Families and young teenagers want a first camera drone that they can carry in a bag and fly in a garden on a dry, calm day. The product is a small foldable quadcopter toy. It holds its height by itself, sends live 720p video to a phone, and shows lights at nose and tail so that the pilot can tell which way it points. It is sold by post in a shared gift box, so it must pack small with its propellers fitted. Beginners will fly it into walls and furniture.

It is a cheap product, and cost decides between solutions that otherwise work. The handset and a charging lead for one 3.7 V lithium cell already exist and are supplied with it. The user changes the battery outdoors, without tools, and taking it out must cut all power.

| Target or limit | Value |
|---|---|
| Yearly volume | 200,000 |
| Take-off mass | 80 g at most |
| Outline in flight, over the turning blades | 200 × 200 mm at most |
| Folded, propellers fitted | 165 × 125 × 50 mm at most |
| Body above the ground when standing | 12 mm at least |
| Hover time | 6 min |
| Power in hover, video on | 15.5 W at 3.7 V |
| Knock at any rotor's axis, downward or in the direction that unfolds it | 15 N without damage |
| Hand force to fold or unfold, at a rotor | 6 N at most |
| Camera view | from level to straight down, set by hand |
| Battery change | no tools; removal cuts all power |

---

## What the numbers ask for

Six minutes at 15.5 W takes 1.55 Wh. But 15.5 W holds up only 62 g, and my piece-by-piece estimate comes to 77 g. Rotor power grows as mass to the power 1.5 and motor heat as mass squared, so hover takes about 22 W and six minutes 2.2 Wh. A 3.7 V, 0.5 Ah cell holds 1.85 Wh, too little even for the 72 g and 20 W that it would allow. The 0.65 Ah cell taken holds 2.4 Wh and weighs about 16 g, but must give up 93% of its charge.

Each rotor lifts 0.19 N in hover. The 15 N knock is eighty times that, so crashes size the structure. At 26.5 mm from an arm's pivot it makes 0.40 N m.

## Fitting 75 mm propellers into the box

| Choice | Taken | Alternative | Why it loses |
|---|---|---|---|
| Frame | four folding arms | rigid frame | two rotors within 125 mm leave 60 mm propellers; 64% of the disc area needs about 25% more power, so six minutes takes 2.8 Wh, more than the cell holds |
| Fold direction | level, about upright pivots | downward | the arm's end lies 39 mm from its pivot; with 11.5 mm of body above the pivot that makes 50.5 mm, over the limit |
| Propeller size | 75 mm | 85 mm, filling the 200 mm outline | needs 37 mm arms, whose ends would overlap by about 19 mm when folded about the same pivots |
| Blades | one piece with the hub | hinged blades | narrower when folded, but eight hinges to make; the box doesn't need them |

The pivots stand at ±27 and ±37 mm from the centre. Open, the arms point 30° ahead of or behind square, which puts the rotors on a 100 mm square with 25 mm between the discs. Front arms fold back and rear arms forward, by 100°. There the arm ends miss each other by 0.5 mm, so the arms fold in any order once the blades are turned aside. Hinge play and moulding tolerance must still be summed against that gap; stopping the fold sooner would widen it.

The motor pods reach down to the ground and serve as legs. They hold the belly 15.6 mm up without a separate landing gear.

## Motors and their heat

Each propeller needs 1.5 mN m in hover and 2 mN m at 17,000 rpm. Torque follows speed squared, so hover is near 14,700 rpm and full thrust is 1.3 times the weight. A coreless 8.5 × 20 mm motor drives the hub directly, and its own bushes carry the rotor. The blades have no guards, so their danger to fingers and eyes must be assessed before release.

With 0.9 W for video, each motor takes 5.4 W and delivers 2.3 W, which leaves 3.1 W of heat. I estimate a can temperature of 125 °C, still to be tested. A 7 mm can of the same length has 18% less side surface, so a 100 K rise becomes 121 K. The larger can stays, and the arms are nylon, since ABS softens near 90 °C. Hot nylon creeps, so the motor's press fit must be tested hot too. Rotor wash enters three windows in each cap, runs down the can and leaves low in the pod.

Full throttle draws 4 × 2.8 A plus video and lamps, about 11.5 A. The cell gives 16 A at 25C and the paired battery blades carry as much.

## A hinge that stays open without a spring to buy

Each arm turns on a 4 mm post moulded in the lower shell. A screw from above pulls the upper shell onto the post, not onto the arm, which keeps 0.3 mm of end play. The upper shell also sleeves the post's top for 1.5 mm, so the post is held at both ends.

A separate spring and ball would add eight parts to the craft. Instead a tapered leaf, moulded in the lower shell, rides on a cam on the arm's root. At either stop it rests on a 55° flank and presses the arm home. Draft and hinge play use up part of its 0.55 mm preload. With 0.2 mm left and an estimated 6.5 N/mm, the arm is held by 0.2 × 6.5 × tan 55° × 5 mm = 9 mN m. The motor's reaction is 2 mN m at full throttle. Folding should take about 4 N at the rotor. Both need samples, also after long storage, since bent ABS creeps; the leaf's thickness can correct them.

In the unfolding direction, a heel on the arm meets a doubled wall at a mean radius of about 6 mm. The knock becomes about 67 N there. A knock the other way folds the arm.

## Wires through a moving joint

Each arm is two half shells, split level, so the motor and leads are laid in before closing and both halves leave their moulds straight. The leads run inside the arm, leave by its open root, pass round the hub in a slack bow and are gripped by a fork in the body. Keyed plugs let an arm be replaced without soldering.

## Battery, boards and camera

The cell lies in a screwed case that slides in at the tail onto a five-blade plug. Two side tongues latch it, and a rib on top prevents upside-down insertion. It stands 11 mm out of the bay so that fingers can pinch and pull it. The tongues lie behind the cell, so the cell's 45 mm set the length of case and tail.

The flight board lies above the battery, with the video module ahead of it over belly vents. The barometer breathes through open-cell foam under the roof. A fixed camera would need more than 90° of vertical field to see both level and straight down, so the camera tilts on two trunnions, held by squeezed O-rings.

## Materials and what the moulds ask

At 200,000 a year moulds pay, and cheap moulds open straight. The body therefore splits at 27 mm above the ground, through the headlights and the camera's bearings.

| Pieces | Material | Process | Demand on shape |
|---|---|---|---|
| Shells, button, camera holder | ABS | injection moulding | shell walls 0.9 and 0.95 mm, 0.25 mm more at the ears, 3° draft |
| Arm halves | PA6 | injection moulding | walls 0.6 to 0.7 mm, 2° draft |
| Propellers, two hands | PP | injection moulding | blades 0.8 mm thick, thin edges |
| Battery tray and lid | PP | injection moulding | 0.7 mm walls; latch tongues must flex |
| Headlight and tail lenses | PC | injection moulding | hidden gates |
| Feet | rubber | compression moulding | parted at a hidden shoulder |
| Flight board | FR4 | etched, reflowed | four layers |
| Barometer foam, cell pad | foam | die cut | plain blocks |

Motors, cell, camera, video module, lamps, O-rings, switch, connectors and 22 equal 1.4 × 5 screws are bought.

## Putting it together, and getting back in

1. Screw the video module and the flight board into the lower shell.
2. Lay in the camera and the headlights.
3. Build the arms: motor into the top half, bottom half on, two screws, foot.
4. Set the arms on their posts and press in the plugs.
5. Fit tail lens, button and foam to the upper shell, close it and drive eight screws.
6. Press on the propellers and slide in the battery.

For a new motor, slide out the battery, pull the propellers, take out the eight screws, lift the roof and unplug one arm.

## Check against the brief

| Target | Verdict |
|---|---|
| 200,000 a year, cheap | not costed: moulds and parts are still to be quoted; every moulding suits the volume |
| Mass 80 g | to be tested: my piece-by-piece estimate comes to about 77 g, so samples must be weighed |
| 200 × 200 mm in flight | met: 175 × 176 mm |
| 165 × 125 × 50 mm folded | met: 147 × 121 × 45 mm with the blades pointing sideways, turned about 10° so that their inner tips pass each other over the roof |
| 12 mm above ground | met: 15.6 mm |
| 6 min hover | to be tested: 22.4 W for 0.1 h takes 2.24 of the cell's 2.4 Wh, which leaves only 7% for voltage sag and ageing |
| 15.5 W in hover | missed by my estimate, still to be tested: holds only for 62 g; at 77 g it is about 22 W |
| 15 N knock | to be tested: up to 35 MPa by my estimate below, against about 42 MPa yield |
| 6 N to fold | to be tested; about 4 N expected |
| View from level to straight down | met: 90° of tilt |
| Battery change | met: pinch and pull, which parts all battery contacts |
| Holding height | to be tested |
| Live 720p video | to be tested: camera and Wi-Fi module are chosen |
| Lights at nose and tail | missed in part: two headlights and a red tail light are fitted, but the tail lens faces up, where a pilot below can't see it; it must move to the tail's rear wall |

At about 77 g and 22 W, six minutes take 2.2 of the cell's 2.4 Wh, full thrust is only 1.3 times the weight and the cans reach about 125 °C, so all three need testing. The long battery also puts the centre of mass about 4 mm behind the middle of the rotors, by my estimate. The rear ones then lift 8% more than the mean, which cuts usable thrust to 1.33 / 1.08 = 1.23 times the weight, and their cans may reach 140 °C. The motor's maker must confirm that heat; if it or the hover time fails, mass must come off or motor and cell change.

The ear beside the pivot post is the weakest place. With the lower shell's 0.95 mm wall I estimate up to 44 MPa there under the knock, against about 42 MPa yield for ABS. So the ear walls grow outward, clear of the arm, to 1.2 mm below the seam and 1.15 mm above it: even if stress falls only in step with thickness, 44 × 0.95 / 1.2 leaves 35 MPa, for about a gram. That is a thin margin, so first samples get that test before anything else. A fall from a metre onto one pod asks for more still. That stays open: the ears need more wall or a tougher plastic, sized for that fall, unless you tell me that they may break there.

Can you accept about 22 W in hover, since I see no cheap way down to 62 g? The fixed blades also cost folded width: the arms and pods alone would be 90 mm wide.

design.py (build123d, millimetres) builds the pieces and their assembly, and ends with product, the parts list, where each made piece names the folder of its shop programs. Its other words: bodies: what moves as one, the first standing still; joins: how the copies of a body hold; joints: a tree, each at 0 in the pose drawn; after: joints that move first; holds_by: the pair that keeps a setting, or hand, or load; stops: copies that meet at the end of a range; followers: pushed along until they touch; cables: drawn only; order: each copy with the way it comes from, and how far; show: about six seconds of the product at work; flexes: a piece that bends as the hinge; limbs: a latch, tab or flap that bends as part of its piece; yearly: how many are made in a year; spec: the ratings, loads, sizes and flows of such a product; drives: what moves each axis; balances: it walks, flies, swims or balances. Part 1 of 2:

FILE: design.py
import functools
import math

from build123d import *


# Walls, draft and play
WALL = 1.0  # ribs, bosses and small mouldings
UPPER_WALL, LOWER_WALL, SHELL_RIB = 0.9, 0.95, 0.9  # ABS
BAR_WALL, POD_WALL, PACK_WALL = 0.7, 0.6, 0.7  # nylon arms and PP battery case
SHELL_DRAFT = 3
ARM_DRAFT = 2
RIB_DRAFT = 0.6
EDGE_R, CORNER_R = 0.9, 1.8
LEAD_IN = 0.3
PLAY = 0.1  # a side, between mouldings

# Heights above the floor
BELLY = 15.6
DECK = 22
SEAM = 27
EAR_TOP = 34
SPINE_TOP = 38

# Body: right half of the plan at the seam, and the roof across and along
NOSE_Y, BAY_END, TAIL_Y = -55.8, 54, 59
WAIST = 16.5
CHEEK = [(9.6, NOSE_Y), (18.9, -46.3)]
FLANK = [(20, -12), (WAIST, -2.5), (WAIST, BAY_END)]
TAIL = [(11, TAIL_Y)]
ROOF_ACROSS = [(10.7, SPINE_TOP), (12.8, 36.3), (24, 34.8)]
ROOF_ALONG = [(-58, 32.4), (-38, 36.8), (-26, SPINE_TOP), (30, SPINE_TOP), (62, 35.6)]
BEVEL_Z, BEVEL = 34.4, 35  # the facet along the shoulders' edge
BROW_Z = 31.8  # where the facet over the nose and the headlights starts
BROW_WALL = 1.0
BELLY_RAMP = (-39, -31)
VENT_W, VENT_PITCH, VENTS = 2.2, 3.2, 5
VENT_ROWS = {-42.8: 6.4, -35: 5.4, -23.5: 13}  # place and length: air enters by chin and ramp, and leaves under the video module

# Thread-forming screws 1.4 x 5 and their bosses
SCREW_D, SCREW_L, HEAD_D, HEAD_H = 1.4, 5, 2.7, 1.16
PILOT_D, PILOT_DEPTH, CLEAR_D, SINK_D, SINK_H = 1.1, 4.8, 1.7, 3.1, 1.25
BOSS_D, WEB = 3.0, 1.5
SHELL_SCREWS = {(side * x, y): z for x, y, z in ((13, -41.8, 30.4), (10.7, -16.8, 32.2)) for side in (-1, 1)}  # and where their bosses meet
BOARD_SCREWS = [(side * 11.5, -11.3) for side in (-1, 1)]
VIDEO_SCREW, VIDEO_PEG = [(side * 10.5, -26) for side in (-1, 1)]

# Ears and arm hinges
PIVOT_X, PIVOT_Y = 27, 37
EAR_R, EAR_ROOT_X = 7, 12
EAR_SWELL = 0.25  # the ears' walls are thicker by this, on the outside, clear of the arm
EAR_SLOPE = {"front": (17.7, 33.2), "rear": (12.8, 28.7)}  # where the slanted edge starts and ends along the body
ARM_OPEN = 30
FOLD = 100  # front and rear lugs stop just short of each other, so the arms fold in any order
UPPER_MOUTH = {"front": FOLD, "rear": 120}  # the upper shell's rear mouths reach on toward the body
POST_D, POST_FILLET, POST_SPIGOT, PIVOT_BOSS_D, BOSS_DIP = 4, 0.3, 1.5, 5.8, 1  # the upper boss dips into the arm and sleeves the post
HINGE_D, HINGE_TOP_D = POST_D + 2 * PLAY, POST_D  # the post narrows upward
POST_ROOM = 0.16  # in its sleeve, for the two shells' unlike shrinkage
END_PLAY = 0.3  # of the arm in its ear

# Inside an ear, from its pivot: x outboard, y toward the body's middle
EAR_RIBS = {155: 13, 235: 9, 285: 8}  # under the roof: direction and length
HEEL_ANGLE = 42  # a heel on each side of the arm's root meets the open stop squarely, so the ear's wall is pushed along its length
KEEL_L, KEEL_H, KEEL_INSET = 12, 1, 1.7  # a rib under the ear bridges the end of its slanted wall
STOP_PAD = 20  # degrees of wall doubled behind that stop
JAMB_W, JAMB_T, GUSSET = 5, 1.9, 4.5  # ribs beside the battery's mouth and behind each rear ear, which a gusset props
LEAF_ROOT, LEAF_TIP, LEAF_ROOT_T, LEAF_TIP_T = (-8.6, 12), (-6.3, -3.4), 3, 1.5  # tapered detent spring
LEAF_LOW, LEAF_TOP, LEAF_CLEAR = 23.2, SEAM, 0.3
LEAF_SUNK = 0.2  # the leaf runs on into its block, so that the two are one over the whole drafted height
RING_R, CAM_R, CAM_H, CAM_FLANK = 4.7, 5.6, 2.4, 55  # the arm's root ring and the raised cam on its back
NOSE_LIFT, NOSE_PRELOAD = 0.85, 0.55  # the leaf's bend on the cam and at either stop, before the hub's play is taken up
NOSE_CREST, NOSE_DEPTH, NOSE_LEAD_IN = 0.8, 1.8, 0.9
LEAD_D, FORK_X, FORK_GAP, FORK_L, FORK_FLOOR, FORK_TOP = 0.7, -10.1, 1.2, 2, 28.2, 30  # motor leads and the forks that grip them

# Arm and pod, heights from the seam
ARM_L, ARM_W, ARM_H = 26.5, 7, 7.8
WALL_END = 3.4  # the upper half has no wall behind this, so the leads leave the hub freely at any fold
BAR_SCREW_AT, BAR_SEAT, BAR_MEET = 13.5, -2.65, -1.75  # its boss reaches into the lower half and keys the two
POD_R, POD_BLEND = 9, 1.5
CAP_SHOULDER, CAP_TOP, CAP_FLAT_R, CAP_BLEND = 9.2, 11.3, 4.6, 2
CUP_STRAIGHT, CUP_DEPTH, CUP_END_R = 13, 25.7, 4.5
LUG_AT, LUG_D, LUG_UP, LUG_DOWN = 10.6, 3.8, 3.9, 2.1
WINDOW_AT, WINDOW_SIZE, WINDOWS = 6.1, (3.3, 5.2), 3
FLUTE_ANGLES, FLUTE_AT, FLUTE_R, FLUTE_TOP = (54, 96, -54, -96), 9.4, 1.2, 1.6
TAB_H, TAB_W = 1.2, 1
SEAT_RIBS, SEAT_LEDGE, SEAT_H = 3, 0.9, 2.5  # ribs in the cup carry and centre the motor's end cap
JAW_END, JAW_GAP, JAW_RIB_L, JAW_RIB_END = 2.4, 5, 4.2, 3
CRUSH_D, CRUSH_END = 1.1, 3.5  # a crush rib on each jaw
OUTLET_AT, OUTLET_W, OUTLET_PITCH, OUTLET_TOP = 5.2, 2, 3.2, -15  # the cooling air leaves below the motor, on the inboard side
KNEE_AT, SILL_T = 6, 1.5  # the bar's side walls run on into the pod as ribs, and its floor ends on a thicker wall
FOOT_D, FOOT_H = 8, SEAM - CUP_DEPTH
STEM_D, STEM_H, STEM_HEAD_D, STEM_HEAD_H = 3, 1.2, 4.2, 1.6  # the foot's head buttons through the cup

# Coreless motor, 8.5 x 20 with a 1 x 5 shaft
MOTOR_D, MOTOR_L, SHAFT_D, SHAFT_L, BUSH_D, BUSH_H = 8.5, 20, 1, 5, 2.2, 0.6
SHAFT_INSIDE = 16
MOTOR_GRIP, SHAFT_GRIP, MOTOR_END_PLAY = 0.16, 0.03, 0.2
MOTOR_FACE = CAP_TOP - POD_WALL

# Propeller
PROP_R = 37.5
HUB_D, HUB_H, HUB_Z, HUB_EYE_D, HUB_EYE_H = 4.2, 5.7, 38.9, 1.8, 0.6
SHAFT_SEAT = SEAM + MOTOR_FACE + BUSH_H + SHAFT_L - HUB_Z  # the shaft's end stops on the bore's floor
BLADE_CAMBER = 0.012
BLADE_T, BLADE_EDGE, BLADE_BEVEL = 0.8, 0.25, 1.5
BLADE_PLAN = [(1, 1.6), (12, 5.2), (35, 2.8), (PROP_R, 1.8), (PROP_R, -2.6), (4.5, -7.3), (3.2, -2.4), (1, -1.6)]
BLADE_ROUNDS = [(1, 10), (2, 3), (3, 1), (4, 1.5), (5, 0.6)]
BLADE_ROWS = [(0.8, 4.3, 20), (12, 3.8, 18), (24, 4.0, 13), (39, 4.3, 8.5)]  # radius, height in the hub, pitch angle

# Lights; the lamps are T-1, 3 mm
LENS_SIZE, LENS_R, LENS_Z, LENS_PLUG = (11, 6.2), 2.5, 27.5, 1.3
LENS_TAB, LENS_TAB_T, LENS_SOCKET_D, LENS_DEPTH = (6, 8), 1.1, 5.2, 5.4
LED_D, LED_L, LED_RIM_D, LED_RIM_H, LED_LEAD, LED_PIN, LED_PITCH = 3, 5.2, 3.8, 1, 4, 0.45, 2.54
TAIL_LENS_SIZE, TAIL_LENS_Y, TAIL_LENS_R, TAIL_LENS_RIM = (17, 11), 39.5, 3, 1
TAIL_LED_Y, TAIL_LED_RISE = 25.4, 2.6

# Camera
CAMERA_Y = -50.6
CAMERA_DOWN, CAMERA_PAST = 75, 15
HOLDER_W, HOLDER_FRONT, HOLDER_BACK, HOLDER_NOSE = 8.4, 5, 2.2, 5.2
NOTCH_TOP = 30.3
NOTCH_END, CHEEK_END = -47.5, -47.4
TRUNNION_D, TRUNNION_L, CHEEK_T = 2.5, 2.2, 1.2
CORD, CORD_SQUEEZED = 1, 0.8  # soft silicone O-rings 2.5 x 1 on the trunnions hold the tilt by friction
CAMERA_W, CAMERA_H, BARREL_D, BARREL_H = 6, 3, 3.2, 2.9

# Power button over a 4.2 x 3.2 tact switch
BUTTON_Y, BUTTON_SIZE, BUTTON_R, BUTTON_PROUD = 12, (9, 4.6), 1.5, 0.5
BUTTON_STEM_D, BUTTON_RIM, BUTTON_TRAVEL, BUTTON_FLOAT, BUTTON_CORE = 2, 0.6, 0.25, 0.4, (2.1, 2.4)
STRAP_L, STRAP_W, EYE_D, PEG_D = 12, 1.6, 3.6, 1.6  # the button hangs on a springy strap, glued on a peg of the roof
SWITCH_SIZE, PLUNGER_D, PLUNGER_H, PLUNGER_SUNK = (4.2, 3.2, 1.8), 2.2, 0.7, 0.5

# Boards
BOARD_W, BOARD_FRONT, BOARD_REAR, BOARD_T, BOARD_Z, BOARD_R = 30, -13.6, 27, 0.8, 28.2, 1
TONGUE_W, TONGUE_FRONT = 15.6, -21  # carries the lamp and video sockets
BOARD_TOP = BOARD_Z + BOARD_T
LEDGE_Y, LEDGE_W, KEEPER_W, PIN_PROUD = (1, 14), 1.6, 2.2, 0.5
BAROMETER, FOAM_R = (-8.2, 12), 0.8
FOAM_SIZE = (5, 6, 8)  # open-cell, stuck under the roof; its bare face presses on the barometer's lid
VIDEO_SIZE, VIDEO_Y, VIDEO_Z = (26, 17), -29, 23.5
SHIELD_SIZE, CHIP_SIZE, RIBBON_SOCKET_SIZE, CHIP_Y, RIBBON_SOCKET_Y = (14, 11, 1.8), (7, 7, 0.9), (9, 3, 1.2), -28, -35.5

# Lead connectors: Molex Pico-EZmate, 1.2 pitch, keyed, pressed in from above
LEAD_PITCH, HEADER_MARGIN, HEADER_FRONT, HEADER_BACK, HEADER_H, HEADER_WALL = 1.2, 1.5, -2.5, 2, 1.45, 0.4
HEADER_KEY, HEADER_SILL, HEADER_GRIP, LEAD_PLUG_H, LEAD_HEIGHT = 0.5, 0.6, 0.02, 1.55, 1
MOTOR_HEADER_X, MOTOR_HEADER_Y = 10.5, {"front": -6.5, "rear": 18.6}
LAMP_HEADER, VIDEO_HEADER = (3.9, -17.4), (-3.3, -17.4)

# Battery: a 752545 pouch cell with its protection strip and room to swell, in a screwed case, on a blade plug of 2.0 pitch
PACK_W, PACK_FRONT, PACK_REAR, PACK_LEAD_IN, PACK_DRAFT = 27.2, -9, 65, 0.9, 2
PACK_LOW, PACK_HIGH = BELLY + LOWER_WALL + PLAY, SEAM - 2 * PLAY
PACK_SEAM = (PACK_LOW + PACK_HIGH) / 2
BAY_HALF = PACK_W / 2 + 2 * PLAY
BAY_WINDOW, BAY_WINDOW_Y, BAY_WINDOW_R = (25, 46), 15, 2
BAY_RIB, BAY_RIB_L = (6, 30), 2
KEY_X, KEY_SIZE, KEY_END, KEY_NOTCH = 3.5, (0.8, 1), 6, (3, 1.8)  # a rib on the lid passes a notch in the tail; upside down it butts on the sill
PACK_SCREWS = [(-9.4, -5.6), (9.4, -5.6), (0, 50)]
PACK_WINDOW, PACK_WINDOW_Y = (18, 9.6), 57.4  # lightens the empty tail of the tray
LID_WINDOW, LID_WINDOW_AT = (6.6, 12.6), (8.6, 52.5)  # and two that of the lid, under the shell's tail
PACK_SEAT = PACK_HIGH - SINK_H
PACK_MEET, PACK_SPIGOT = PACK_SEAT - 0.8, 0.7
LATCH_ROOT, LATCH_TIP, LATCH_T, LATCH_TRAVEL, LATCH_GAP = 63, 49.8, 2, 1.1, 0.3  # a tongue in each side wall
BARB_H, BARB_FLAT = 0.85, 0.7
BARB_BACK = BAY_END - JAMB_T - 2.5 * PLAY
GRIP_Y, GRIP_SIZE = (55.4, 57.4, 59.4), (1.4, 0.9)  # ribs on the tongues: one pinch frees the pack and draws it
PACK_STOP_X, PACK_STOP_L, PACK_STOP_H = 7.2, 3, 4  # two ribs stop the pack before it loads the plug
CELL_SIZE, CELL_FRONT, CELL_PLAY = (25, 45, 7.5), -0.8, 0.3
STRIP_SIZE = (20, 3, 2.8)  # protection board and thermistor, folded on the cell's tab end
PAD_SIZE, PAD_Y = (14, 16, 1.8), 21  # foam under the cell, squeezed by 30%
PLUG_POLES, PLUG_PITCH, BLADE_SIZE = 5, 2, (0.5, 3.4, 1.6)  # plus, plus, thermistor, minus, minus
PLUG_SIZE, PLUG_Y, PLUG_BACKING = (10.6, 4, 6.2), -11.3, 2.5
SOCKET_SIZE, SOCKET_NOSE_W, SOCKET_NOSE_L = (12, 4.5, 3.4), 10.6, 1
SOCKET_Z = PACK_SEAM + SOCKET_SIZE[2] / 2

CORNERS = [("front", -1), ("front", 1), ("rear", -1), ("rear", 1)]
FOLDED_BY = dict(zip(CORNERS, (0, 15, 0, 0)))
BLADE_ANGLE = dict(zip(CORNERS, (91, 68, 68, 37)))

UP = (Align.CENTER, Align.CENTER, Align.MIN)
DOWN = (Align.CENTER, Align.CENTER, Align.MAX)


# ---------------------------------------------------------------- sketches and drafted features


def tan(degrees):
    return math.tan(math.radians(degrees))


def polar(r, degrees, at=(0, 0)):
    return at[0] + r * math.cos(math.radians(degrees)), at[1] + r * math.sin(math.radians(degrees))


def both_sides(half):
    return [*half, *((-x, y) for x, y in reversed(half))]


def outline(points, inset=0.0, rounds=()):
    """A polygon with some corners rounded (index, radius), moved in by inset."""
    area = sum(a[0] * b[1] - b[0] * a[1] for a, b in zip(points, [*points[1:], points[0]]))
    with BuildSketch() as sketch:
        Polygon(*(points if area > 0 else points[::-1]), align=None)
        for index, radius in rounds:
            fillet(sketch.vertices().sort_by_distance((*points[index], 0))[0], radius)
        if inset:
            offset(amount=-inset, kind=Kind.INTERSECTION)
    return sketch.face()


def sector(r, middle, half):
    with BuildSketch() as plan:
        Circle(r)
        add(outline([(0, 0), polar(2 * r, middle - half), polar(2 * r, middle + half)]), mode=Mode.INTERSECT)
    return plan.face()


def drafted(face, z0, z1, angle):
    """The face at height z0, drawn up or down to z1 and narrowing by the draft angle."""
    solid = Solid.extrude_taper(face, (0, 0, abs(z1 - z0)), angle)
    return (solid if z1 > z0 else solid.mirror(Plane.XY)).moved(Pos(0, 0, z0))


def prism(face, plane, half=60):
    return Solid.extrude(plane.offset(-half) * face, plane.z_dir * 2 * half)


def boss(at, d, root, tip, angle=RIB_DRAFT):
    """A drafted round boss or core pin, d across at its tip."""
    length = abs(tip - root)
    return Solid.make_cone(d / 2 + length * tan(angle), d / 2, length, Plane((*at, root), z_dir=(0, 0, tip - root)))


def rib(at, size, root, tip, turn=0.0, angle=RIB_DRAFT):
    """A drafted rib or slot, of that size in plan at its tip."""
    grow = 2 * abs(tip - root) * tan(angle)
    return drafted(Face.make_rect(size[0] + grow, size[1] + grow), root, tip, angle).moved(Location((*at, 0), (0, 0, turn)))


def bore(at, d, z0, z1):
    return Solid.make_cylinder(d / 2, abs(z1 - z0), Plane((*at, min(z0, z1))))


def lead_in(at, d, mouth, way, size=LEAD_IN):
    """The chamfer at the mouth of a hole that runs up (way = 1) or down (-1)."""
    return Solid.make_cone(d / 2 + size, d / 2 - 0.2, size + 0.2, Plane((*at, mouth), z_dir=(0, 0, way)))


def pilot(at, mouth, floor):
    """The drafted pilot hole of a thread-forming screw."""
    return boss(at, PILOT_D - abs(floor - mouth) * tan(RIB_DRAFT), mouth, floor).fuse(lead_in(at, PILOT_D, mouth, floor - mouth, 0.15))


# ---------------------------------------------------------------- where the arms and lamps stand


def pivot(end, side):
    return side * PIVOT_X, -PIVOT_Y if end == "front" else PIVOT_Y


def fold_way(end, side):
    """1 if the arm folds anticlockwise, seen from above."""
    return side if end == "front" else -side


def heading(end, side, folded):
    """The arm's direction in plan when it is folded by so many degrees."""
    return (0 if side > 0 else 180) + fold_way(end, side) * (folded - ARM_OPEN)


def ear_point(corner, at):
    """From an ear's own axes into the plan."""
    x, y = pivot(*corner)
    return x + corner[1] * at[0], y - math.copysign(1, y) * at[1]


def in_ear(corner, shape):
    """What is built for the front right ear, about its pivot, mirrored into that corner."""
    shape = shape.mirror(Plane.YZ) if corner[1] < 0 else shape
    return (shape.mirror(Plane.XZ) if corner[0] == "rear" else shape).moved(Pos(*pivot(*corner)))


def headlight_plane(side):
    """On the nose's slanted face, z pointing inward."""
    (x0, y0), (x1, y1) = CHEEK
    inward = Vector(side * (y0 - y1), x1 - x0, 0).normalized()
    return Plane((side * (x0 + x1) / 2, (y0 + y1) / 2, LENS_Z), x_dir=Vector(0, 0, 1).cross(inward), z_dir=inward)


def tail_plane():
    """On the roof's rear slope, z pointing outward."""
    (y0, z0), (y1, z1) = ROOF_ALONG[-2:]
    return Plane((0, TAIL_LENS_Y, z0 + (z1 - z0) * (TAIL_LENS_Y - y0) / (y1 - y0)), x_dir=(1, 0, 0), z_dir=(0, z0 - z1, y1 - y0))


# ---------------------------------------------------------------- shells


def body_plan(half, inset):
    points = both_sides(half)
    rounds = [(k, CORNER_R) for k, (_, y) in enumerate(points) if y != BAY_END]
    return outline(points, inset, rounds)


def ear(end, side, face_z, inset):
    """One half of an arm's ear, from the seam to its flat face; its outside is swelled all round."""
    way = -1 if end == "front" else 1
    swell = 0 if inset else EAR_SWELL
    start, corner = EAR_SLOPE[end]
    face_z += math.copysign(swell, face_z - SEAM)
    slope = (corner - start) / (PIVOT_X + EAR_R - EAR_ROOT_X)
    shift = swell * math.hypot(1, slope)  # of the slanted edge, along y
    x1, y1 = PIVOT_X + EAR_R + swell, PIVOT_Y + EAR_R + swell
    points = [(EAR_ROOT_X, y1), (x1, y1), (x1, corner + swell * slope - shift), (EAR_ROOT_X, start - shift)]
    plan = outline([(side * x, way * y) for x, y in points], inset, [(1, EAR_R + swell), (2, EAR_R - 1 + swell)])
    with BuildPart() as half:
        add(drafted(plan, SEAM, face_z, SHELL_DRAFT))
        if not inset:
            rim = half.edges().filter_by_position(Axis.Z, face_z - 0.01, face_z + 0.01)
            fillet([e for e in rim if abs(e.center().X) > EAR_ROOT_X + 1], EDGE_R if face_z > SEAM else EDGE_R / 2)
    return half.part


def ear_mouth(end, side, to_z, sweep=FOLD):
    """The opening that the arm sweeps; its two ends are the arm's stops."""
    at, way, half = pivot(end, side), fold_way(end, side), ARM_W / 2 + 0.02
    first, last = heading(end, side, 0), heading(end, side, sweep)
    stop, far = first - way * (HEEL_ANGLE + 0.2), polar(half, last + way * 90, at)
    points = [polar(1, stop, at), polar(20, stop, at), polar(30, (first + last) / 2, at), polar(22, last, far), far]
    with BuildPart() as mouth:
        add(drafted(outline(points), SEAM, to_z, ARM_DRAFT))
        fillet(mouth.edges().filter_by_position(Axis.Z, to_z - 0.01, to_z + 0.01), EDGE_R / 2)
    return mouth.part


def headlight_window(side):
    with BuildPart() as window:
        with BuildSketch(headlight_plane(side).offset(-1)):
            RectangleRounded(LENS_SIZE[0] + 2 * PLAY, LENS_SIZE[1] + 2 * PLAY, LENS_R + PLAY)
        extrude(amount=1 + LENS_PLUG + PLAY)
    return window.part


def lens_keeper(side, root, tip):
    """The rib behind a headlight lens's tab."""
    plane = headlight_plane(side)
    at = plane.from_local_coords((0, 0, LENS_PLUG + LENS_TAB_T + PLAY + WALL / 2))
    return rib((at.X, at.Y), (LENS_TAB[0], WALL), root, tip, math.degrees(math.atan2(plane.x_dir.Y, plane.x_dir.X)))


def camera_cheeks(root):
    """The two walls that carry the camera's trunnions."""
    x, y0 = HOLDER_W / 2 + CORD_SQUEEZED + CHEEK_T / 2, NOSE_Y + WALL * 0.7
    return [rib((side * x, (y0 + CHEEK_END) / 2), (CHEEK_T, CHEEK_END - y0), root, SEAM) for side in (-1, 1)]


def trunnion_seat():
    reach = HOLDER_W / 2 + TRUNNION_L + PLAY
    return Solid.make_cylinder(TRUNNION_D / 2 + PLAY, 2 * reach, Plane((-reach, CAMERA_Y, SEAM), z_dir=(1, 0, 0)))


# The detent: the leaf's nose rides on the arm's cam, and at either stop bears on one of its flanks, which holds the arm there.
NOSE_R = CAM_R - NOSE_LIFT
NOSE_FACES = 180 - ARM_OPEN + FOLD / 2
NOSE_HALF = math.degrees(NOSE_CREST / 2 / NOSE_R)
CAM_HALF = FOLD / 2 - math.degrees((NOSE_CREST / 2 + (NOSE_LIFT - NOSE_PRELOAD) / tan(CAM_FLANK)) / (NOSE_R + NOSE_PRELOAD))


def leaf_plan(grown=0.0):
    """The tapered leaf and its nose, in the ear's axes."""
    (x0, y0), (x1, y1) = LEAF_ROOT, LEAF_TIP
    blade = [(x0 - LEAF_ROOT_T / 2, y0 + LEAF_SUNK), (x1 - LEAF_TIP_T / 2, y1), (x1 + LEAF_TIP_T / 2, y1), (x0 + LEAF_ROOT_T / 2, y0 + LEAF_SUNK)]
    crest = {way: polar(NOSE_R, NOSE_FACES + way * NOSE_HALF) for way in (-1, 1)}
    flank = {way: NOSE_FACES + way * (NOSE_HALF + 90 - CAM_FLANK) for way in (-1, 1)}
    foot = polar(NOSE_DEPTH / math.sin(math.radians(CAM_FLANK)), flank[-1], crest[-1])
    toe = crest[1][0] + (y1 - crest[1][1]) / tan(flank[1]), y1
    return outline(blade, -grown), outline([crest[-1], foot, LEAF_TIP, toe, crest[1]], -grown)


@functools.cache
def leaf():
    blade, nose = leaf_plan()
    ramp = outline([(NOSE_R - 1, LEAF_TOP + 1), (NOSE_R - 1, LEAF_TOP - NOSE_LEAD_IN - 1), (NOSE_R + NOSE_LEAD_IN + 1, LEAF_TOP + 1)])
    with BuildPart() as spring:
        add(drafted(nose, LEAF_LOW, LEAF_TOP, RIB_DRAFT))
        add(prism(ramp, Plane.XZ, 3).rotate(Axis.Z, NOSE_FACES), mode=Mode.SUBTRACT)  # leads the arm in from above
        add(drafted(blade, LEAF_LOW, LEAF_TOP, RIB_DRAFT))
    return spring.part


@functools.cache
def leaf_window():
    """The opening in the ear's floor through which the mould forms the leaf's underside."""
    with BuildPart() as window:
        add([drafted(plan, DECK - WALL, LEAF_LOW, SHELL_DRAFT) for plan in leaf_plan(LEAF_CLEAR)])
        add(rib((LEAF_ROOT[0], LEAF_ROOT[1] + 2), (3 * LEAF_ROOT_T, 4), LEAF_TOP, DECK - 2 * WALL), mode=Mode.SUBTRACT)
    return window.part


def leaf_root():
    """The block that carries the leaf, tied to the ear's slanted wall."""
    (x, y), deck = LEAF_ROOT, DECK + WALL / 2
    inner, outer = FORK_X - FORK_GAP / 2 - WALL - PLAY, x + LEAF_ROOT_T / 2 + PLAY
    block = rib(((inner + outer) / 2, y + FORK_L / 2), (outer - inner, FORK_L), deck, LEAF_TOP)
    return block.fuse(rib((outer - SHELL_RIB, y + 4), (SHELL_RIB, 7), deck, LEAF_TOP))


def lead_fork():
    at = (FORK_X, LEAF_ROOT[1] + FORK_L / 2)
    fork = rib(at, (FORK_GAP + 2 * WALL, FORK_L - 2 * PLAY), LEAF_TOP, FORK_TOP)
    return fork.cut(rib(at, (FORK_GAP, 2 * FORK_L), FORK_TOP, FORK_FLOOR))


@functools.cache
def upper_form(inset=0.0):
    """The upper shell's outer body, or with an inset the room inside it."""
    with BuildPart() as form:
        add(drafted(body_plan(CHEEK + FLANK + TAIL, inset), SEAM, SPINE_TOP + 1, SHELL_DRAFT))
        add(prism(outline(both_sides([*ROOF_ACROSS, (ROOF_ACROSS[-1][0], DECK)]), inset), Plane.XZ), mode=Mode.INTERSECT)
        add(prism(outline([*ROOF_ALONG, (ROOF_ALONG[-1][0], DECK), (ROOF_ALONG[0][0], DECK)], inset), Plane.YZ), mode=Mode.INTERSECT)
        bevel_foot = (BEVEL_Z - SEAM) * (tan(SHELL_DRAFT) - tan(BEVEL)) + inset / math.cos(math.radians(BEVEL))
        add(drafted(outline(both_sides(CHEEK + FLANK + TAIL), bevel_foot), SEAM, SPINE_TOP + 1, BEVEL), mode=Mode.INTERSECT)
        brow_foot = (BROW_Z - SEAM) * (tan(SHELL_DRAFT) - tan(BEVEL)) + inset * BROW_WALL / UPPER_WALL / math.cos(math.radians(BEVEL))
        wide = polar(30, math.degrees(math.atan2(CHEEK[1][1] - CHEEK[0][1], CHEEK[1][0] - CHEEK[0][0])), CHEEK[0])
        add(drafted(outline(both_sides([CHEEK[0], wide, (wide[0], 2 * TAIL_Y)]), brow_foot), SEAM, SPINE_TOP + 1, BEVEL), mode=Mode.INTERSECT)
        for end, side in CORNERS:
            add(ear(end, side, EAR_TOP - inset, inset))
    return form.part


@functools.cache
def lower_form(inset=0.0):
    """The lower shell's outer body, or with an inset the room inside it."""
    top, foot = BELLY_RAMP
    ramp = [(2 * top - foot, 2 * DECK - BELLY), (2 * foot - top, 2 * BELLY - DECK), (60, 2 * BELLY - DECK), (60, 2 * DECK - BELLY)]
    with BuildPart() as form:
        add(drafted(outline(both_sides([(WAIST, top - 3), (WAIST, BAY_END)]), inset), SEAM, BELLY + inset, SHELL_DRAFT))
        add(prism(outline(ramp, inset), Plane.YZ), mode=Mode.INTERSECT)
        if not inset:
            fillet(form.edges().group_by(Axis.Z)[0].filter_by(Axis.Y), EDGE_R)
        add(drafted(body_plan(CHEEK + FLANK, inset), SEAM, DECK + inset, SHELL_DRAFT))
        for end, side in CORNERS:
            add(ear(end, side, DECK + inset, inset))
    return form.part


ARM_ROOF = DECK + LOWER_WALL + ARM_H + END_PLAY
POST_TOP = ARM_ROOF - BOSS_DIP + POST_SPIGOT
PIVOT_SEAT = POST_TOP + WALL
BUTTON_Z = SPINE_TOP - UPPER_WALL - BUTTON_FLOAT  # clear of the roof, so that no stack of tolerances holds the switch down


def upper_sinks():
    """The wells in which the pivot screws' heads lie."""
    return [boss(pivot(*corner), SINK_D, EAR_TOP + 1, PIVOT_SEAT) for corner in CORNERS]


def lower_sinks():
    """The wells of the shell screws, and the coring of the pivot posts."""
    wells = [boss(at, SINK_D, BELLY - 1, meet - WEB) for at, meet in SHELL_SCREWS.items()]
    return wells + [boss(pivot(*corner), POST_D - 2 * WALL, DECK - 1, PIVOT_SEAT - SCREW_L - 1.6) for corner in CORNERS]


def post(corner, root, grown=0.0):
    return boss(pivot(*corner), POST_D + grown - 2 * (POST_TOP - DECK - LOWER_WALL) * tan(RIB_DRAFT), root, POST_TOP)


@functools.cache
def stop_pad(root, tip, mouth):
    """Doubles the ear's wall behind the open stop, in the ear's axes."""
    with BuildPart() as pad:
        add(drafted(sector(EAR_R, -ARM_OPEN - HEEL_ANGLE - STOP_PAD / 4, STOP_PAD * 3 / 4), root, tip, RIB_DRAFT))
        add([ear_mouth("front", 1, mouth).moved(Pos(-PIVOT_X, PIVOT_Y)), boss((0, 0), 2 * (RING_R + 3 * PLAY), tip, root)], mode=Mode.SUBTRACT)
        add(rib(polar(RING_R, -ARM_OPEN), (2 * RING_R, ARM_W + PLAY), tip, root, -ARM_OPEN), mode=Mode.SUBTRACT)  # its corner clears the arm's side, so that only the heel meets it
    return pad.part


@functools.cache
def ear_bracing():
    """Under an ear's roof: the pivot boss, its ribs and the stop's pad."""
    with BuildPart() as bracing:
        add([stop_pad(EAR_TOP, SEAM, ARM_ROOF), boss((0, 0), PIVOT_BOSS_D, EAR_TOP, ARM_ROOF - BOSS_DIP)])
        add([rib(polar(length / 2, angle), (length, SHELL_RIB), SPINE_TOP - WALL / 2, ARM_ROOF, angle) for angle, length in EAR_RIBS.items()])
    return bracing.part


def make_upper_shell():
    roof = SPINE_TOP - WALL / 2
    with BuildPart() as inside:
        add([in_ear(corner, ear_bracing()) for corner in CORNERS])
        for at, meet in SHELL_SCREWS.items():
            add(boss(at, BOSS_D, roof, meet))
        add(camera_cheeks(roof))
        for side in (-1, 1):
            add(lens_keeper(side, roof, LENS_Z + LENS_SIZE[1] / 2))
            add(rib((side * (BAY_HALF + KEEPER_W / 2), LEDGE_Y[1]), (KEEPER_W, SHELL_RIB), roof, BOARD_TOP + PLAY))
            add(rib((side * BAY_RIB[0], BAY_RIB[1]), (SHELL_RIB, BAY_RIB_L), roof, SEAM))
        peg = (0, BUTTON_Y - STRAP_L)
        add([boss(peg, EYE_D - WALL / 2, roof, BUTTON_Z), boss(peg, PEG_D, BUTTON_Z, BUTTON_Z - WALL - LEAD_IN)])
        add(upper_form(WALL / 2).fuse(Solid.make_box(80, 120, SEAM - DECK, Plane((-40, -60, DECK)))), mode=Mode.INTERSECT)
    with BuildPart() as shell:
        add(upper_form())
        add(upper_form(UPPER_WALL), mode=Mode.SUBTRACT)
        add([ear_mouth(*corner, ARM_ROOF, UPPER_MOUTH[corner[0]]) for corner in CORNERS], mode=Mode.SUBTRACT)
        add([headlight_window(side) for side in (-1, 1)], mode=Mode.SUBTRACT)
        add(rib((0, NOSE_Y), (HOLDER_W + 4 * PLAY, 4), SEAM, NOTCH_TOP, angle=1), mode=Mode.SUBTRACT)
        add(rib((KEY_X, TAIL_Y), (KEY_NOTCH[0], 4), SEAM, SEAM + KEY_NOTCH[1], angle=SHELL_DRAFT), mode=Mode.SUBTRACT)
        add(inside.part)
        add(trunnion_seat(), mode=Mode.SUBTRACT)
        add(upper_sinks(), mode=Mode.SUBTRACT)
        for corner in CORNERS:
            add([post(corner, SEAM, POST_ROOM), bore(pivot(*corner), CLEAR_D, ARM_ROOF, EAR_TOP)], mode=Mode.SUBTRACT)
        add([pilot(at, meet, meet + PILOT_DEPTH) for at, meet in SHELL_SCREWS.items()], mode=Mode.SUBTRACT)
        with BuildSketch(Plane.XY.offset(SPINE_TOP - 4)):
            with Locations((0, BUTTON_Y)):
                RectangleRounded(BUTTON_SIZE[0] + 3 * PLAY, BUTTON_SIZE[1] + 3 * PLAY, BUTTON_R + PLAY)
            with Locations((0, TAIL_LENS_Y)):
                RectangleRounded(TAIL_LENS_SIZE[0] + 2 * PLAY, TAIL_LENS_SIZE[1] + 2 * PLAY, TAIL_LENS_R + PLAY)
        extrude(amount=5, mode=Mode.SUBTRACT)
    return shell.part


def gusset(side):
    """Under a rear ear, against the belly's wall."""
    x, y = WAIST - WALL, PIVOT_Y + EAR_R - JAMB_T / 2 - WALL / 2
    profile = outline([(side * x, DECK + PLAY), (side * (x + GUSSET + WALL), DECK + PLAY), (side * x, DECK - GUSSET - WALL / 2)])
    return prism(profile, Plane.XZ) & rib((0, y), (4 * WAIST, WALL + PLAY), DECK + PLAY, BELLY)


def keel(end, side):
    """Under an ear's floor, along its slanted edge."""
    (start, corner), way = EAR_SLOPE[end], -1 if end == "front" else 1
    slope = math.atan2(corner - start, PIVOT_X + EAR_R - EAR_ROOT_X)
    y = start + (PIVOT_X - EAR_ROOT_X) * math.tan(slope) + KEEL_INSET / math.cos(slope)
    return rib((side * PIVOT_X, way * y), (KEEL_L, WALL), DECK + PLAY, DECK - KEEL_H, side * way * math.degrees(slope))


def make_lower_shell():
    floor, deck = BELLY + WALL / 2, DECK + WALL / 2
    with BuildPart() as shell:
        add(lower_form())
        add(lower_form(LOWER_WALL), mode=Mode.SUBTRACT)
        add([ear_mouth(*corner, DECK + LOWER_WALL) for corner in CORNERS], mode=Mode.SUBTRACT)
        add([headlight_window(side) for side in (-1, 1)], mode=Mode.SUBTRACT)
        add(rib((0, (NOSE_Y - 1 + NOTCH_END) / 2), (HOLDER_W + 4 * PLAY, NOTCH_END - NOSE_Y + 1), SEAM, DECK - 1, angle=1), mode=Mode.SUBTRACT)
        add(camera_cheeks(deck))
        add(trunnion_seat(), mode=Mode.SUBTRACT)
        # pivot posts, detents and screw bosses
        for corner in CORNERS:
            add(post(corner, deck))
            foot, *_, top = shell.edges(Select.LAST).filter_by(GeomType.CIRCLE).sort_by(Axis.Z)
            chamfer(top, LEAD_IN)
            fillet(foot, POST_FILLET)
            add(pilot(pivot(*corner), POST_TOP, PIVOT_SEAT - SCREW_L - 0.6), mode=Mode.SUBTRACT)
            add([in_ear(corner, shape) & lower_form(WALL / 2) for shape in (leaf_root(), stop_pad(deck, SEAM - CAM_H - 4 * PLAY, DECK + LOWER_WALL))])
            add([in_ear(corner, lead_fork()), in_ear(corner, leaf()), keel(*corner)])
            add(in_ear(corner, leaf_window()), mode=Mode.SUBTRACT)
        for at, meet in SHELL_SCREWS.items():
            add(boss(at, SINK_D + 2 * SHELL_RIB, deck if at[1] < BELLY_RAMP[0] else floor, meet))
            add(bore(at, CLEAR_D, meet - WEB, meet), mode=Mode.SUBTRACT)
        add(lower_sinks(), mode=Mode.SUBTRACT)
        for places, top in ((BOARD_SCREWS, BOARD_Z), ([VIDEO_SCREW], VIDEO_Z)):
            add([boss(at, BOSS_D, floor, top) for at in places])
            add([pilot(at, top, top - PILOT_DEPTH) for at in places], mode=Mode.SUBTRACT)
        add([boss(VIDEO_PEG, CLEAR_D + WALL, floor, VIDEO_Z), boss(VIDEO_PEG, CLEAR_D - 2 * PLAY, VIDEO_Z, VIDEO_Z + 2 * BOARD_T)])
        # ribs that keep the lenses, guide and stop the battery, back its plug and carry the board
        for side in (-1, 1):
            add(lens_keeper(side, deck, LENS_Z - LENS_SIZE[1] / 2))
            add(rib((side * PACK_STOP_X, PACK_FRONT - PLAY - PACK_STOP_L / 2), (SHELL_RIB, PACK_STOP_L), floor, PACK_LOW + PACK_STOP_H))
            add(rib((side * (BAY_HALF + JAMB_W / 2 - PLAY), BAY_END - JAMB_T / 2), (JAMB_W, JAMB_T), floor, SEAM) & lower_form(WALL / 2))
            add(rib((side * (BAY_HALF + JAMB_W / 2 + PLAY), PIVOT_Y + EAR_R - JAMB_T / 2), (JAMB_W, JAMB_T), floor, SEAM) & lower_form(WALL / 2))  # backs the rear ear
            add(gusset(side))
            for y in LEDGE_Y:
                add(rib((side * (BAY_HALF + LEDGE_W / 2), y), (LEDGE_W, SHELL_RIB), floor, BOARD_Z))
                add(rib((side * (BAY_HALF + LEDGE_W), y), (2 * LEDGE_W, SHELL_RIB), floor, BOARD_Z) & lower_form(WALL / 2))  # joined to the wall up to the seam
        add(rib((0, PLUG_Y - PLUG_SIZE[1] / 2 - PLAY - PLUG_BACKING / 2), (SHELL_RIB, PLUG_BACKING), floor, SOCKET_Z + WALL))
        # battery mouth, whose edges catch the pack's barbs, vents and the opening under the pack
        add(rib((0, BAY_END), (2 * BAY_HALF, 3 * JAMB_T), SEAM, BELLY + LOWER_WALL, angle=RIB_DRAFT), mode=Mode.SUBTRACT)
        with BuildSketch(Plane.XY.offset(BELLY)):
            with Locations((0, BAY_WINDOW_Y)):
                RectangleRounded(*BAY_WINDOW, BAY_WINDOW_R)
        extrude(amount=LOWER_WALL, mode=Mode.SUBTRACT)
        with BuildSketch(Plane.XY.offset(BELLY)):
            for y, length in VENT_ROWS.items():
                with Locations((0, y)):
                    with GridLocations(VENT_PITCH, 0, VENTS, 1):
                        SlotOverall(length, VENT_W, rotation=90)
        extrude(amount=DECK + LOWER_WALL - BELLY, mode=Mode.SUBTRACT)
    return shell.part


# ---------------------------------------------------------------- arms: the pivot at the origin, the seam at z = 0

POD = (ARM_L, 0)
LUG = (ARM_L + LUG_AT, 0)
BAR_SCREW = (BAR_SCREW_AT, 0)
HUB_OD = HINGE_D + 2 * BAR_WALL
MOTOR_END = MOTOR_FACE - MOTOR_L


def arm_bar(way, inset):
    """Root ring and bar of one arm half, or the channel inside them."""
    height, half, length = ARM_H / 2 - inset, ARM_W / 2 - inset, ARM_L - POD_R + 3
    with BuildPart() as bar:
        add(boss((0, 0), 2 * (RING_R - inset - height * tan(ARM_DRAFT)), 0, way * height, ARM_DRAFT))
        add(drafted(outline([(0, -half), (length, -half), (length, half), (0, half)]), 0, way * height, ARM_DRAFT))
        if not inset:
            fillet([e for e in bar.edges().filter_by(Axis.X) if abs(e.center().Z) > 1], EDGE_R / 2)
    return bar.part


def heels(way):
    with BuildPart() as both:
        add(drafted(sector(EAR_R - PLAY, 0, HEEL_ANGLE), 0, way * ARM_H / 2, ARM_DRAFT))
        fillet([e for e in both.edges() if abs(e.center().Z) > ARM_H / 2 - PLAY], EDGE_R / 2)
    return both.part


def lug(height):
    with BuildSketch() as plan:
        with Locations((LUG[0] - 2, 0)):
            SlotCenterToCenter(4, LUG_D)
    return drafted(plan.face(), 0, height, 1)


def about_pod(profile):
    return Solid.revolve(Plane.XZ * profile, 360, Axis.Z).moved(Location((*POD, 0), (0, 0, 180)))


def cap(inset):
    points = [(-3, -3), (POD_R + 3 * tan(ARM_DRAFT), -3), (POD_R - CAP_SHOULDER * tan(ARM_DRAFT), CAP_SHOULDER), (CAP_FLAT_R, CAP_TOP), (-3, CAP_TOP)]
    with BuildSketch() as profile:
        add(outline(points, inset, [(2, CAP_BLEND), (3, CAP_BLEND)]))
        Rectangle(20, 20, align=(Align.MIN, Align.MIN), mode=Mode.INTERSECT)
    return about_pod(profile.face())


def cup(inset):
    knee = (POD_R - inset - CUP_STRAIGHT * tan(ARM_DRAFT), -CUP_STRAIGHT)
    tip = (CUP_END_R - inset / 2, inset - CUP_DEPTH)
    with BuildSketch() as profile:
        with BuildLine():
            wall = Line((POD_R - inset, 0), knee)
            TangentArc(knee, tip, tangent=wall % 1)
            Polyline(tip, (0, tip[1]), (0, 0), wall @ 0)
        make_face()
    return about_pod(profile.face())


def bar_joint(form):
    """The edges along which the bar meets the pod."""
    return form.edges().filter_by_position(Axis.X, ARM_L - POD_R - 0.5, ARM_L - POD_R + 1).filter_by(lambda e: PLAY < abs(e.center().Z) < ARM_H / 2 + PLAY)


@functools.cache
def arm_top_form():
    with BuildPart() as form:
        add([arm_bar(1, 0), cap(0)])
        fillet(bar_joint(form), POD_BLEND)
        add([heels(1), lug(LUG_UP)])
    return form.part


def cam():
    """The raised back of the lower root ring, with a flank at each end."""
    crest = {way: polar(CAM_R, 180 + way * CAM_HALF) for way in (-1, 1)}
    edge = {way: [polar(run, 180 + way * (CAM_HALF + NOSE_HALF + 90 + CAM_FLANK), crest[way]) for run in (-4, 2)] for way in (-1, 1)}
    with BuildSketch() as plan:
        Circle(CAM_R)
        add(outline([*edge[-1], *edge[1][::-1]]), mode=Mode.INTERSECT)
    return drafted(plan.face(), 0, -CAM_H, RIB_DRAFT)


def outlets():
    """Two slots low in the cup, open toward the body."""
    return [rib((ARM_L - OUTLET_AT - POD_R / 2, side * OUTLET_PITCH / 2), (POD_R, OUTLET_W), -CUP_DEPTH, OUTLET_TOP) for side in (-1, 1)]


@functools.cache
def arm_bottom_form():
    with BuildPart() as flute:
        add(boss((0, 0), 2 * FLUTE_R, -CUP_DEPTH, -FLUTE_TOP))
        fillet(flute.edges().sort_by(Axis.Z)[-1], FLUTE_R - 0.2)
    with BuildPart() as form:
        add([arm_bar(-1, 0), cup(0)])
        fillet(bar_joint(form), POD_BLEND)
        add([heels(-1), cam(), lug(-LUG_DOWN)])
        with Locations(*(polar(FLUTE_AT, angle, POD) for angle in FLUTE_ANGLES)):
            add(flute.part, mode=Mode.SUBTRACT)
        add(boss(BAR_SCREW, SINK_D, -ARM_H, BAR_SEAT), mode=Mode.SUBTRACT)
        add([bore(POD, STEM_D, -CUP_DEPTH, STEM_H - CUP_DEPTH), lead_in(POD, STEM_D, -CUP_DEPTH, 1), lead_in((0, 0), HINGE_D, -ARM_H / 2, 1)], mode=Mode.SUBTRACT)
    return form.part


def crush_rib(top):
    """Straight where it grips, with a pointed end that leads the motor in."""
    with BuildPart() as pin:
        with BuildSketch(Plane.XZ):
            Polygon((0, top), (0, JAW_END), (CRUSH_D / 6, JAW_END), (CRUSH_D / 2, CRUSH_END), (CRUSH_D / 2, top), align=None)
        revolve(axis=Axis.Z)
    return pin.part


def knees(root):
    return [rib((ARM_L - KNEE_AT - 1.5, side * (ARM_W - BAR_WALL) / 2), (3, BAR_WALL), root, 0) for side in (-1, 1)]


def boss_recess():
    """In the arm's top, for the upper shell's pivot boss."""
    return boss((0, 0), PIVOT_BOSS_D + 4 * PLAY, ARM_H, ARM_H / 2 - BOSS_DIP)


def make_arm_top():
    ceiling, roof = CAP_TOP - POD_WALL / 2, ARM_H / 2 - BAR_WALL
    with BuildPart() as jaws:  # three braced jaws that grip the motor, with the cooling air between them
        add(boss(POD, MOTOR_D + 2 * (POD_WALL + 2 * PLAY), ceiling, JAW_END))
        for k in range(WINDOWS):
            angle = k * 360 / WINDOWS
            add(rib(polar(MOTOR_D / 2, angle, POD), (JAW_GAP, JAW_GAP), 0, CAP_TOP, angle), mode=Mode.SUBTRACT)
            add(rib(polar(POD_R - JAW_RIB_L / 2, angle + 180, POD), (JAW_RIB_L, POD_WALL), ceiling, JAW_RIB_END, angle))
        add(boss(POD, MOTOR_D + PLAY, 0, CAP_TOP), mode=Mode.SUBTRACT)
        with Locations((*POD, 0)):
            with PolarLocations((MOTOR_D - MOTOR_GRIP + CRUSH_D) / 2, WINDOWS, start_angle=180):
                add(crush_rib(ceiling))
        add(knees(ceiling))
        add(cap(POD_WALL / 2), mode=Mode.INTERSECT)
    with BuildPart() as arm:
        add(arm_top_form())
        add([arm_bar(1, BAR_WALL), cap(POD_WALL)], mode=Mode.SUBTRACT)
        add(jaws.part)
        # the open root with its rounded wall ends, the hub and the bar's screw boss
        add(rib((WALL_END - RING_R - 1, 0), (2 * RING_R + 2, 2 * RING_R + 2), 0, roof), mode=Mode.SUBTRACT)
        fillet([e for e in arm.edges() if abs(e.center().X - WALL_END) < PLAY and abs(e.center().Z - roof / 2) < PLAY], BAR_WALL * 0.4)
        add(boss((0, 0), PIVOT_BOSS_D + 4 * PLAY + 2 * BAR_WALL, roof + PLAY, roof - BOSS_DIP))
        add(rib((WALL_END, 0), (2 * (RING_R - WALL_END) + BAR_WALL, ARM_W - BAR_WALL), roof + PLAY, roof - BOSS_DIP))  # props the heels
        add([boss((0, 0), HUB_OD, roof, 0), boss(BAR_SCREW, BOSS_D, roof + PLAY, BAR_MEET)])
        add([boss((0, 0), HINGE_TOP_D, 0, ARM_H / 2), boss_recess(), bore(POD, BUSH_D + 4 * PLAY, 0, CAP_TOP)], mode=Mode.SUBTRACT)
        add([pilot(LUG, 0, LUG_UP), pilot(BAR_SCREW, BAR_MEET, roof)], mode=Mode.SUBTRACT)
        with BuildSketch(Plane.XY.offset(CAP_SHOULDER - 2)):
            with Locations(POD):
                with PolarLocations(WINDOW_AT, WINDOWS):
                    Ellipse(WINDOW_SIZE[0] / 2, WINDOW_SIZE[1] / 2)
        extrude(amount=5, mode=Mode.SUBTRACT)
    return arm.part


def seat_rib():
    """From the pod's axis along +x: a ledge under the motor, a guide beside its end cap, and a tab that centres the arm's top."""
    ledge, guide, tab = MOTOR_END - MOTOR_END_PLAY, MOTOR_D / 2 + PLAY / 2, POD_R - POD_WALL - PLAY
    lean, top = tan(ARM_DRAFT), MOTOR_END + SEAT_H
    seat = [(guide - SEAT_LEDGE - PLAY, -CUP_DEPTH), (guide - SEAT_LEDGE + PLAY, ledge), (guide, ledge), (guide + PLAY / 3, top), (POD_R, top), (POD_R, -CUP_DEPTH)]
    stem = [(tab - TAB_W - 2 * PLAY, -CUP_DEPTH), (tab - TAB_W, TAB_H), (tab - TAB_H * lean, TAB_H), (tab, 0), (POD_R, 0), (POD_R, -CUP_DEPTH)]
    return [prism(outline(profile), Plane.XZ, WALL) & rib((POD_R / 2, 0), (2 * POD_R, POD_WALL), -CUP_DEPTH, tip) for profile, tip in ((seat, top), (stem, TAB_H))]


def make_arm_bottom():
    floor = BAR_WALL - ARM_H / 2
    with BuildPart() as ribs:
        with Locations((*POD, 0)):
            with PolarLocations(0, SEAT_RIBS):
                add(seat_rib())
        add([*knees(-CUP_DEPTH), rib((ARM_L - POD_R, 0), (2 * SILL_T, ARM_W - BAR_WALL), -CUP_DEPTH, floor)])
        add(cup(POD_WALL / 2).fuse(bore(POD, 2 * POD_R, 0, TAB_H)), mode=Mode.INTERSECT)
    with BuildPart() as room:
        add([arm_bar(-1, BAR_WALL), cup(POD_WALL)])
        # hub, the bulkhead that takes the bar's screw boss, backing of the flutes and the foot's collar
        add(boss((0, 0), HUB_OD - PLAY, -ARM_H / 2, 0), mode=Mode.SUBTRACT)
        add(rib(BAR_SCREW, (BOSS_D + 2 * BAR_WALL, ARM_W), floor, BAR_MEET + WALL), mode=Mode.SUBTRACT)
        add([boss(polar(FLUTE_AT, angle, POD), 2 * (FLUTE_R + POD_WALL), -CUP_DEPTH, 0) for angle in FLUTE_ANGLES], mode=Mode.SUBTRACT)
        add(boss(POD, STEM_HEAD_D + POD_WALL, -CUP_DEPTH, STEM_H - CUP_DEPTH), mode=Mode.SUBTRACT)
    with BuildPart() as arm:
        add(arm_bottom_form())
        add(room.part, mode=Mode.SUBTRACT)
        add(ribs.part)
        add([boss((0, 0), HINGE_D, 0, -ARM_H / 2), bore(LUG, CLEAR_D, 0, -ARM_H)], mode=Mode.SUBTRACT)
        add([boss(BAR_SCREW, BOSS_D + PLAY / 2, 0, BAR_MEET), lead_in(BAR_SCREW, BOSS_D, BAR_MEET + WALL, -1, 0.2), bore(BAR_SCREW, CLEAR_D, 0, -ARM_H)], mode=Mode.SUBTRACT)
        add(outlets(), mode=Mode.SUBTRACT)
    return arm.part


def make_foot():
    neck = FOOT_H + STEM_H
    with BuildPart() as foot:
        Cylinder(FOOT_D / 2, FOOT_H, align=UP)
        fillet(foot.edges().sort_by(Axis.Z)[0], 0.6)
        with BuildSketch(Plane.XZ):
            Polygon((0, FOOT_H), (STEM_D / 2, FOOT_H), (STEM_D / 2, neck), (STEM_HEAD_D / 2, neck), (STEM_HEAD_D / 2, neck + LEAD_IN),
                    (STEM_D / 2 - LEAD_IN, neck + STEM_HEAD_H), (0, neck + STEM_HEAD_H), align=None)
        revolve(axis=Axis.Z)
    return foot.part


# ---------------------------------------------------------------- propellers


def blade_point(row, y, lift=0.0):
    """On the cambered middle line of the section at one radius."""
    r, height, pitch = row
    return r, y, height + lift + y * tan(pitch) - BLADE_CAMBER * y * y


def blade_edges(r):
    """Just outside the trailing and the leading edge."""
    return [y0 + (y1 - y0) * (r - r0) / (r1 - r0) + way * PLAY for (r0, y0), (r1, y1), way in ((*BLADE_PLAN[4:6], -1), (*BLADE_PLAN[1:3], 1))]

def blade_sheet():
    """Cambered sections, bevelled from both faces toward both edges."""
    sections = []
    for row in BLADE_ROWS:
        tail, nose = blade_edges(row[0])
        low, high = ([blade_point(row, y, way * BLADE_T / 2) for y in (tail + BLADE_BEVEL, (tail + nose) / 2, nose - BLADE_BEVEL)] for way in (-1, 1))
        front, back = ([blade_point(row, y, way * BLADE_EDGE / 2) for way in (-1, 1)] for y in (nose, tail))
        ends = [Wire.make_polygon([low[k], *edge, high[k]], close=False) for k, edge in ((2, front), (0, back))]
        sections.append(Wire([Edge.make_three_point_arc(*low), *ends[0].edges(), Edge.make_three_point_arc(*high), *ends[1].edges()]))
    return Solid.make_loft(sections)


@functools.cache
def make_propeller_a():
    """Turns anticlockwise, seen from above."""
    with BuildPart() as blade:
        add(blade_sheet())
        add(prism(outline(BLADE_PLAN, 0, BLADE_ROUNDS), Plane.XY), mode=Mode.INTERSECT)
    with BuildPart() as propeller:
        Cone(HUB_D / 2 - 0.2, HUB_D / 2, HUB_H / 2, align=UP)
        add(bore((0, 0), HUB_D, HUB_H / 2, HUB_H))
        with PolarLocations(0, 2):
            add(blade.part)
        add([bore((0, 0), SHAFT_D - SHAFT_GRIP, 0, SHAFT_SEAT), bore((0, 0), HUB_EYE_D, HUB_H - HUB_EYE_H, HUB_H)], mode=Mode.SUBTRACT)
        Cone(SHAFT_D / 2 + 0.3, SHAFT_D / 2 - 0.1, 0.4, align=UP, mode=Mode.SUBTRACT)
    return propeller.part


def make_propeller_b():
    """Turns clockwise."""
    with BuildPart() as propeller:
        add(make_propeller_a())
        mirror(about=Plane.XZ, mode=Mode.REPLACE)
    return propeller.part


# ---------------------------------------------------------------- lenses, button and camera holder


def make_headlight_lens():
    """Its outer face at z = 0, the lamp's socket behind."""
    with BuildPart() as lens:
        with BuildSketch():
            RectangleRounded(*LENS_SIZE, LENS_R)
        extrude(amount=LENS_PLUG)
        with BuildSketch(Plane.XY.offset(LENS_PLUG)):
            RectangleRounded(*LENS_TAB, 1)
        extrude(amount=LENS_TAB_T)
        add(boss((0, 0), LENS_SOCKET_D, LENS_PLUG + LENS_TAB_T, LENS_DEPTH, 1))
        add([bore((0, 0), LED_D + PLAY, LENS_TAB_T, LENS_DEPTH), lead_in((0, 0), LED_D + PLAY, LENS_DEPTH, -1, LEAD_IN / 2)], mode=Mode.SUBTRACT)
    return lens.part


def make_tail_lens():
    """Its outer face at z = 0; the rim is glued under the roof."""
    with BuildPart() as lens:
        with BuildSketch():
            RectangleRounded(TAIL_LENS_SIZE[0], TAIL_LENS_SIZE[1] - 2 * PLAY, TAIL_LENS_R)
        extrude(amount=-WALL)
        with BuildSketch(Plane.XY.offset(-WALL)):
            RectangleRounded(TAIL_LENS_SIZE[0] + 2 * TAIL_LENS_RIM, TAIL_LENS_SIZE[1] + 2 * TAIL_LENS_RIM, TAIL_LENS_R + TAIL_LENS_RIM)
            RectangleRounded(TAIL_LENS_SIZE[0] - 2.4 * WALL, TAIL_LENS_SIZE[1] - 2.4 * WALL, TAIL_LENS_R - WALL, mode=Mode.SUBTRACT)
        extrude(amount=-WALL)
    return lens.part


PLUNGER_TOP = BOARD_TOP + SWITCH_SIZE[2] + PLUNGER_H


def make_power_button():
    """The top of its flange at z = 0."""
    crown = BUTTON_FLOAT + UPPER_WALL + BUTTON_PROUD
    with BuildPart() as button:
        with BuildSketch():
            RectangleRounded(*BUTTON_SIZE, BUTTON_R)
        extrude(amount=crown)
        fillet(button.edges().group_by(Axis.Z)[-1], 0.3)
        with BuildSketch():
            RectangleRounded(BUTTON_SIZE[0] + 2 * BUTTON_RIM, BUTTON_SIZE[1] + 2 * BUTTON_RIM, BUTTON_R + BUTTON_RIM)
            Rectangle(STRAP_W, STRAP_L, align=(Align.CENTER, Align.MAX))
            with Locations((0, -STRAP_L)):
                Circle(EYE_D / 2)
                Circle((PEG_D + PLAY) / 2, mode=Mode.SUBTRACT)
        extrude(amount=-WALL)
        add(lead_in((0, -STRAP_L), PEG_D + PLAY, 0, -1, 0.1), mode=Mode.SUBTRACT)
        add(boss((0, 0), BUTTON_STEM_D, -WALL, PLUNGER_TOP - BUTTON_Z, 1))
        add([rib((side * BUTTON_SIZE[0] / 4, 0), BUTTON_CORE, -WALL, crown - WALL) for side in (-1, 1)], mode=Mode.SUBTRACT)
    return button.part


@functools.cache
def holder_form():
    """The camera holder's outer body: it looks along +z and tilts about x."""
    half = HOLDER_W / 2
    with BuildPart() as form:
        with BuildSketch(Plane.YZ):
            with BuildLine():
                Polyline((half, 0), (half - HOLDER_BACK * tan(ARM_DRAFT), -HOLDER_BACK), (HOLDER_BACK * tan(ARM_DRAFT) - half, -HOLDER_BACK), (-half, 0))
                for way in (-1, 1):
                    TangentArc((way * half, 0), (way * HOLDER_NOSE / 2, HOLDER_FRONT), tangent=(-way * tan(ARM_DRAFT), 1))
                Line((-HOLDER_NOSE / 2, HOLDER_FRONT), (HOLDER_NOSE / 2, HOLDER_FRONT))
            make_face()
        extrude(amount=half, both=True)
        plan = Face.make_rect(HOLDER_W, 2 * HOLDER_W)
        add(drafted(plan, 0, HOLDER_FRONT, 1).fuse(drafted(plan, 0, -HOLDER_BACK, 1)), mode=Mode.INTERSECT)
        Cylinder(TRUNNION_D / 2, HOLDER_W + 2 * TRUNNION_L, rotation=(0, 90, 0))
    return form.part


def make_camera_holder():
    with BuildPart() as holder:
        add(holder_form())
        add(rib((0, 0), (CAMERA_W + PLAY, CAMERA_W + PLAY), -HOLDER_BACK, CAMERA_H / 2), mode=Mode.SUBTRACT)
        add(boss((0, 0), BARREL_D + PLAY, 0, HOLDER_FRONT), mode=Mode.SUBTRACT)
    return holder.part


# ---------------------------------------------------------------- battery case


@functools.cache
def pack_form(to_z, inset=0.0):
    """One half of the case from its seam to its flat face, its nose chamfered all round; or the room inside it."""
    half, way = PACK_W / 2, math.copysign(1, to_z - PACK_SEAM)
    plan = both_sides([(half - PACK_LEAD_IN, PACK_FRONT), (half, PACK_FRONT + PACK_LEAD_IN), (half, PACK_REAR)])
    nose = PACK_FRONT + PACK_LEAD_IN + 2 * PLAY
    side = [(nose - 2 * PACK_LEAD_IN, to_z - 2 * way * PACK_LEAD_IN), (nose + 1, to_z + way), (PACK_REAR + 5, to_z + way), (PACK_REAR + 5, PACK_SEAM - 2 * way), (nose - 2 * PACK_LEAD_IN, PACK_SEAM - 2 * way)]
    with BuildPart() as form:
        add(drafted(outline(plan, inset, [(2, CORNER_R), (3, CORNER_R)]), PACK_SEAM, to_z - way * inset, PACK_DRAFT))
        add(prism(outline(side, inset), Plane.YZ), mode=Mode.INTERSECT)
    return form.part


def partition(y, root, width=PACK_W - WALL):
    """A flat wall across the case, at one end of the pouch."""
    return rib((0, y), (width, PACK_WALL), root, PACK_SEAM)


def pack_sinks():
    return [boss(at, SINK_D, PACK_HIGH + 1, PACK_SEAT) for at in PACK_SCREWS]


CELL_STOPS = (CELL_FRONT - CELL_PLAY - PACK_WALL / 2, CELL_FRONT + CELL_SIZE[1] + CELL_PLAY + PACK_WALL / 2)
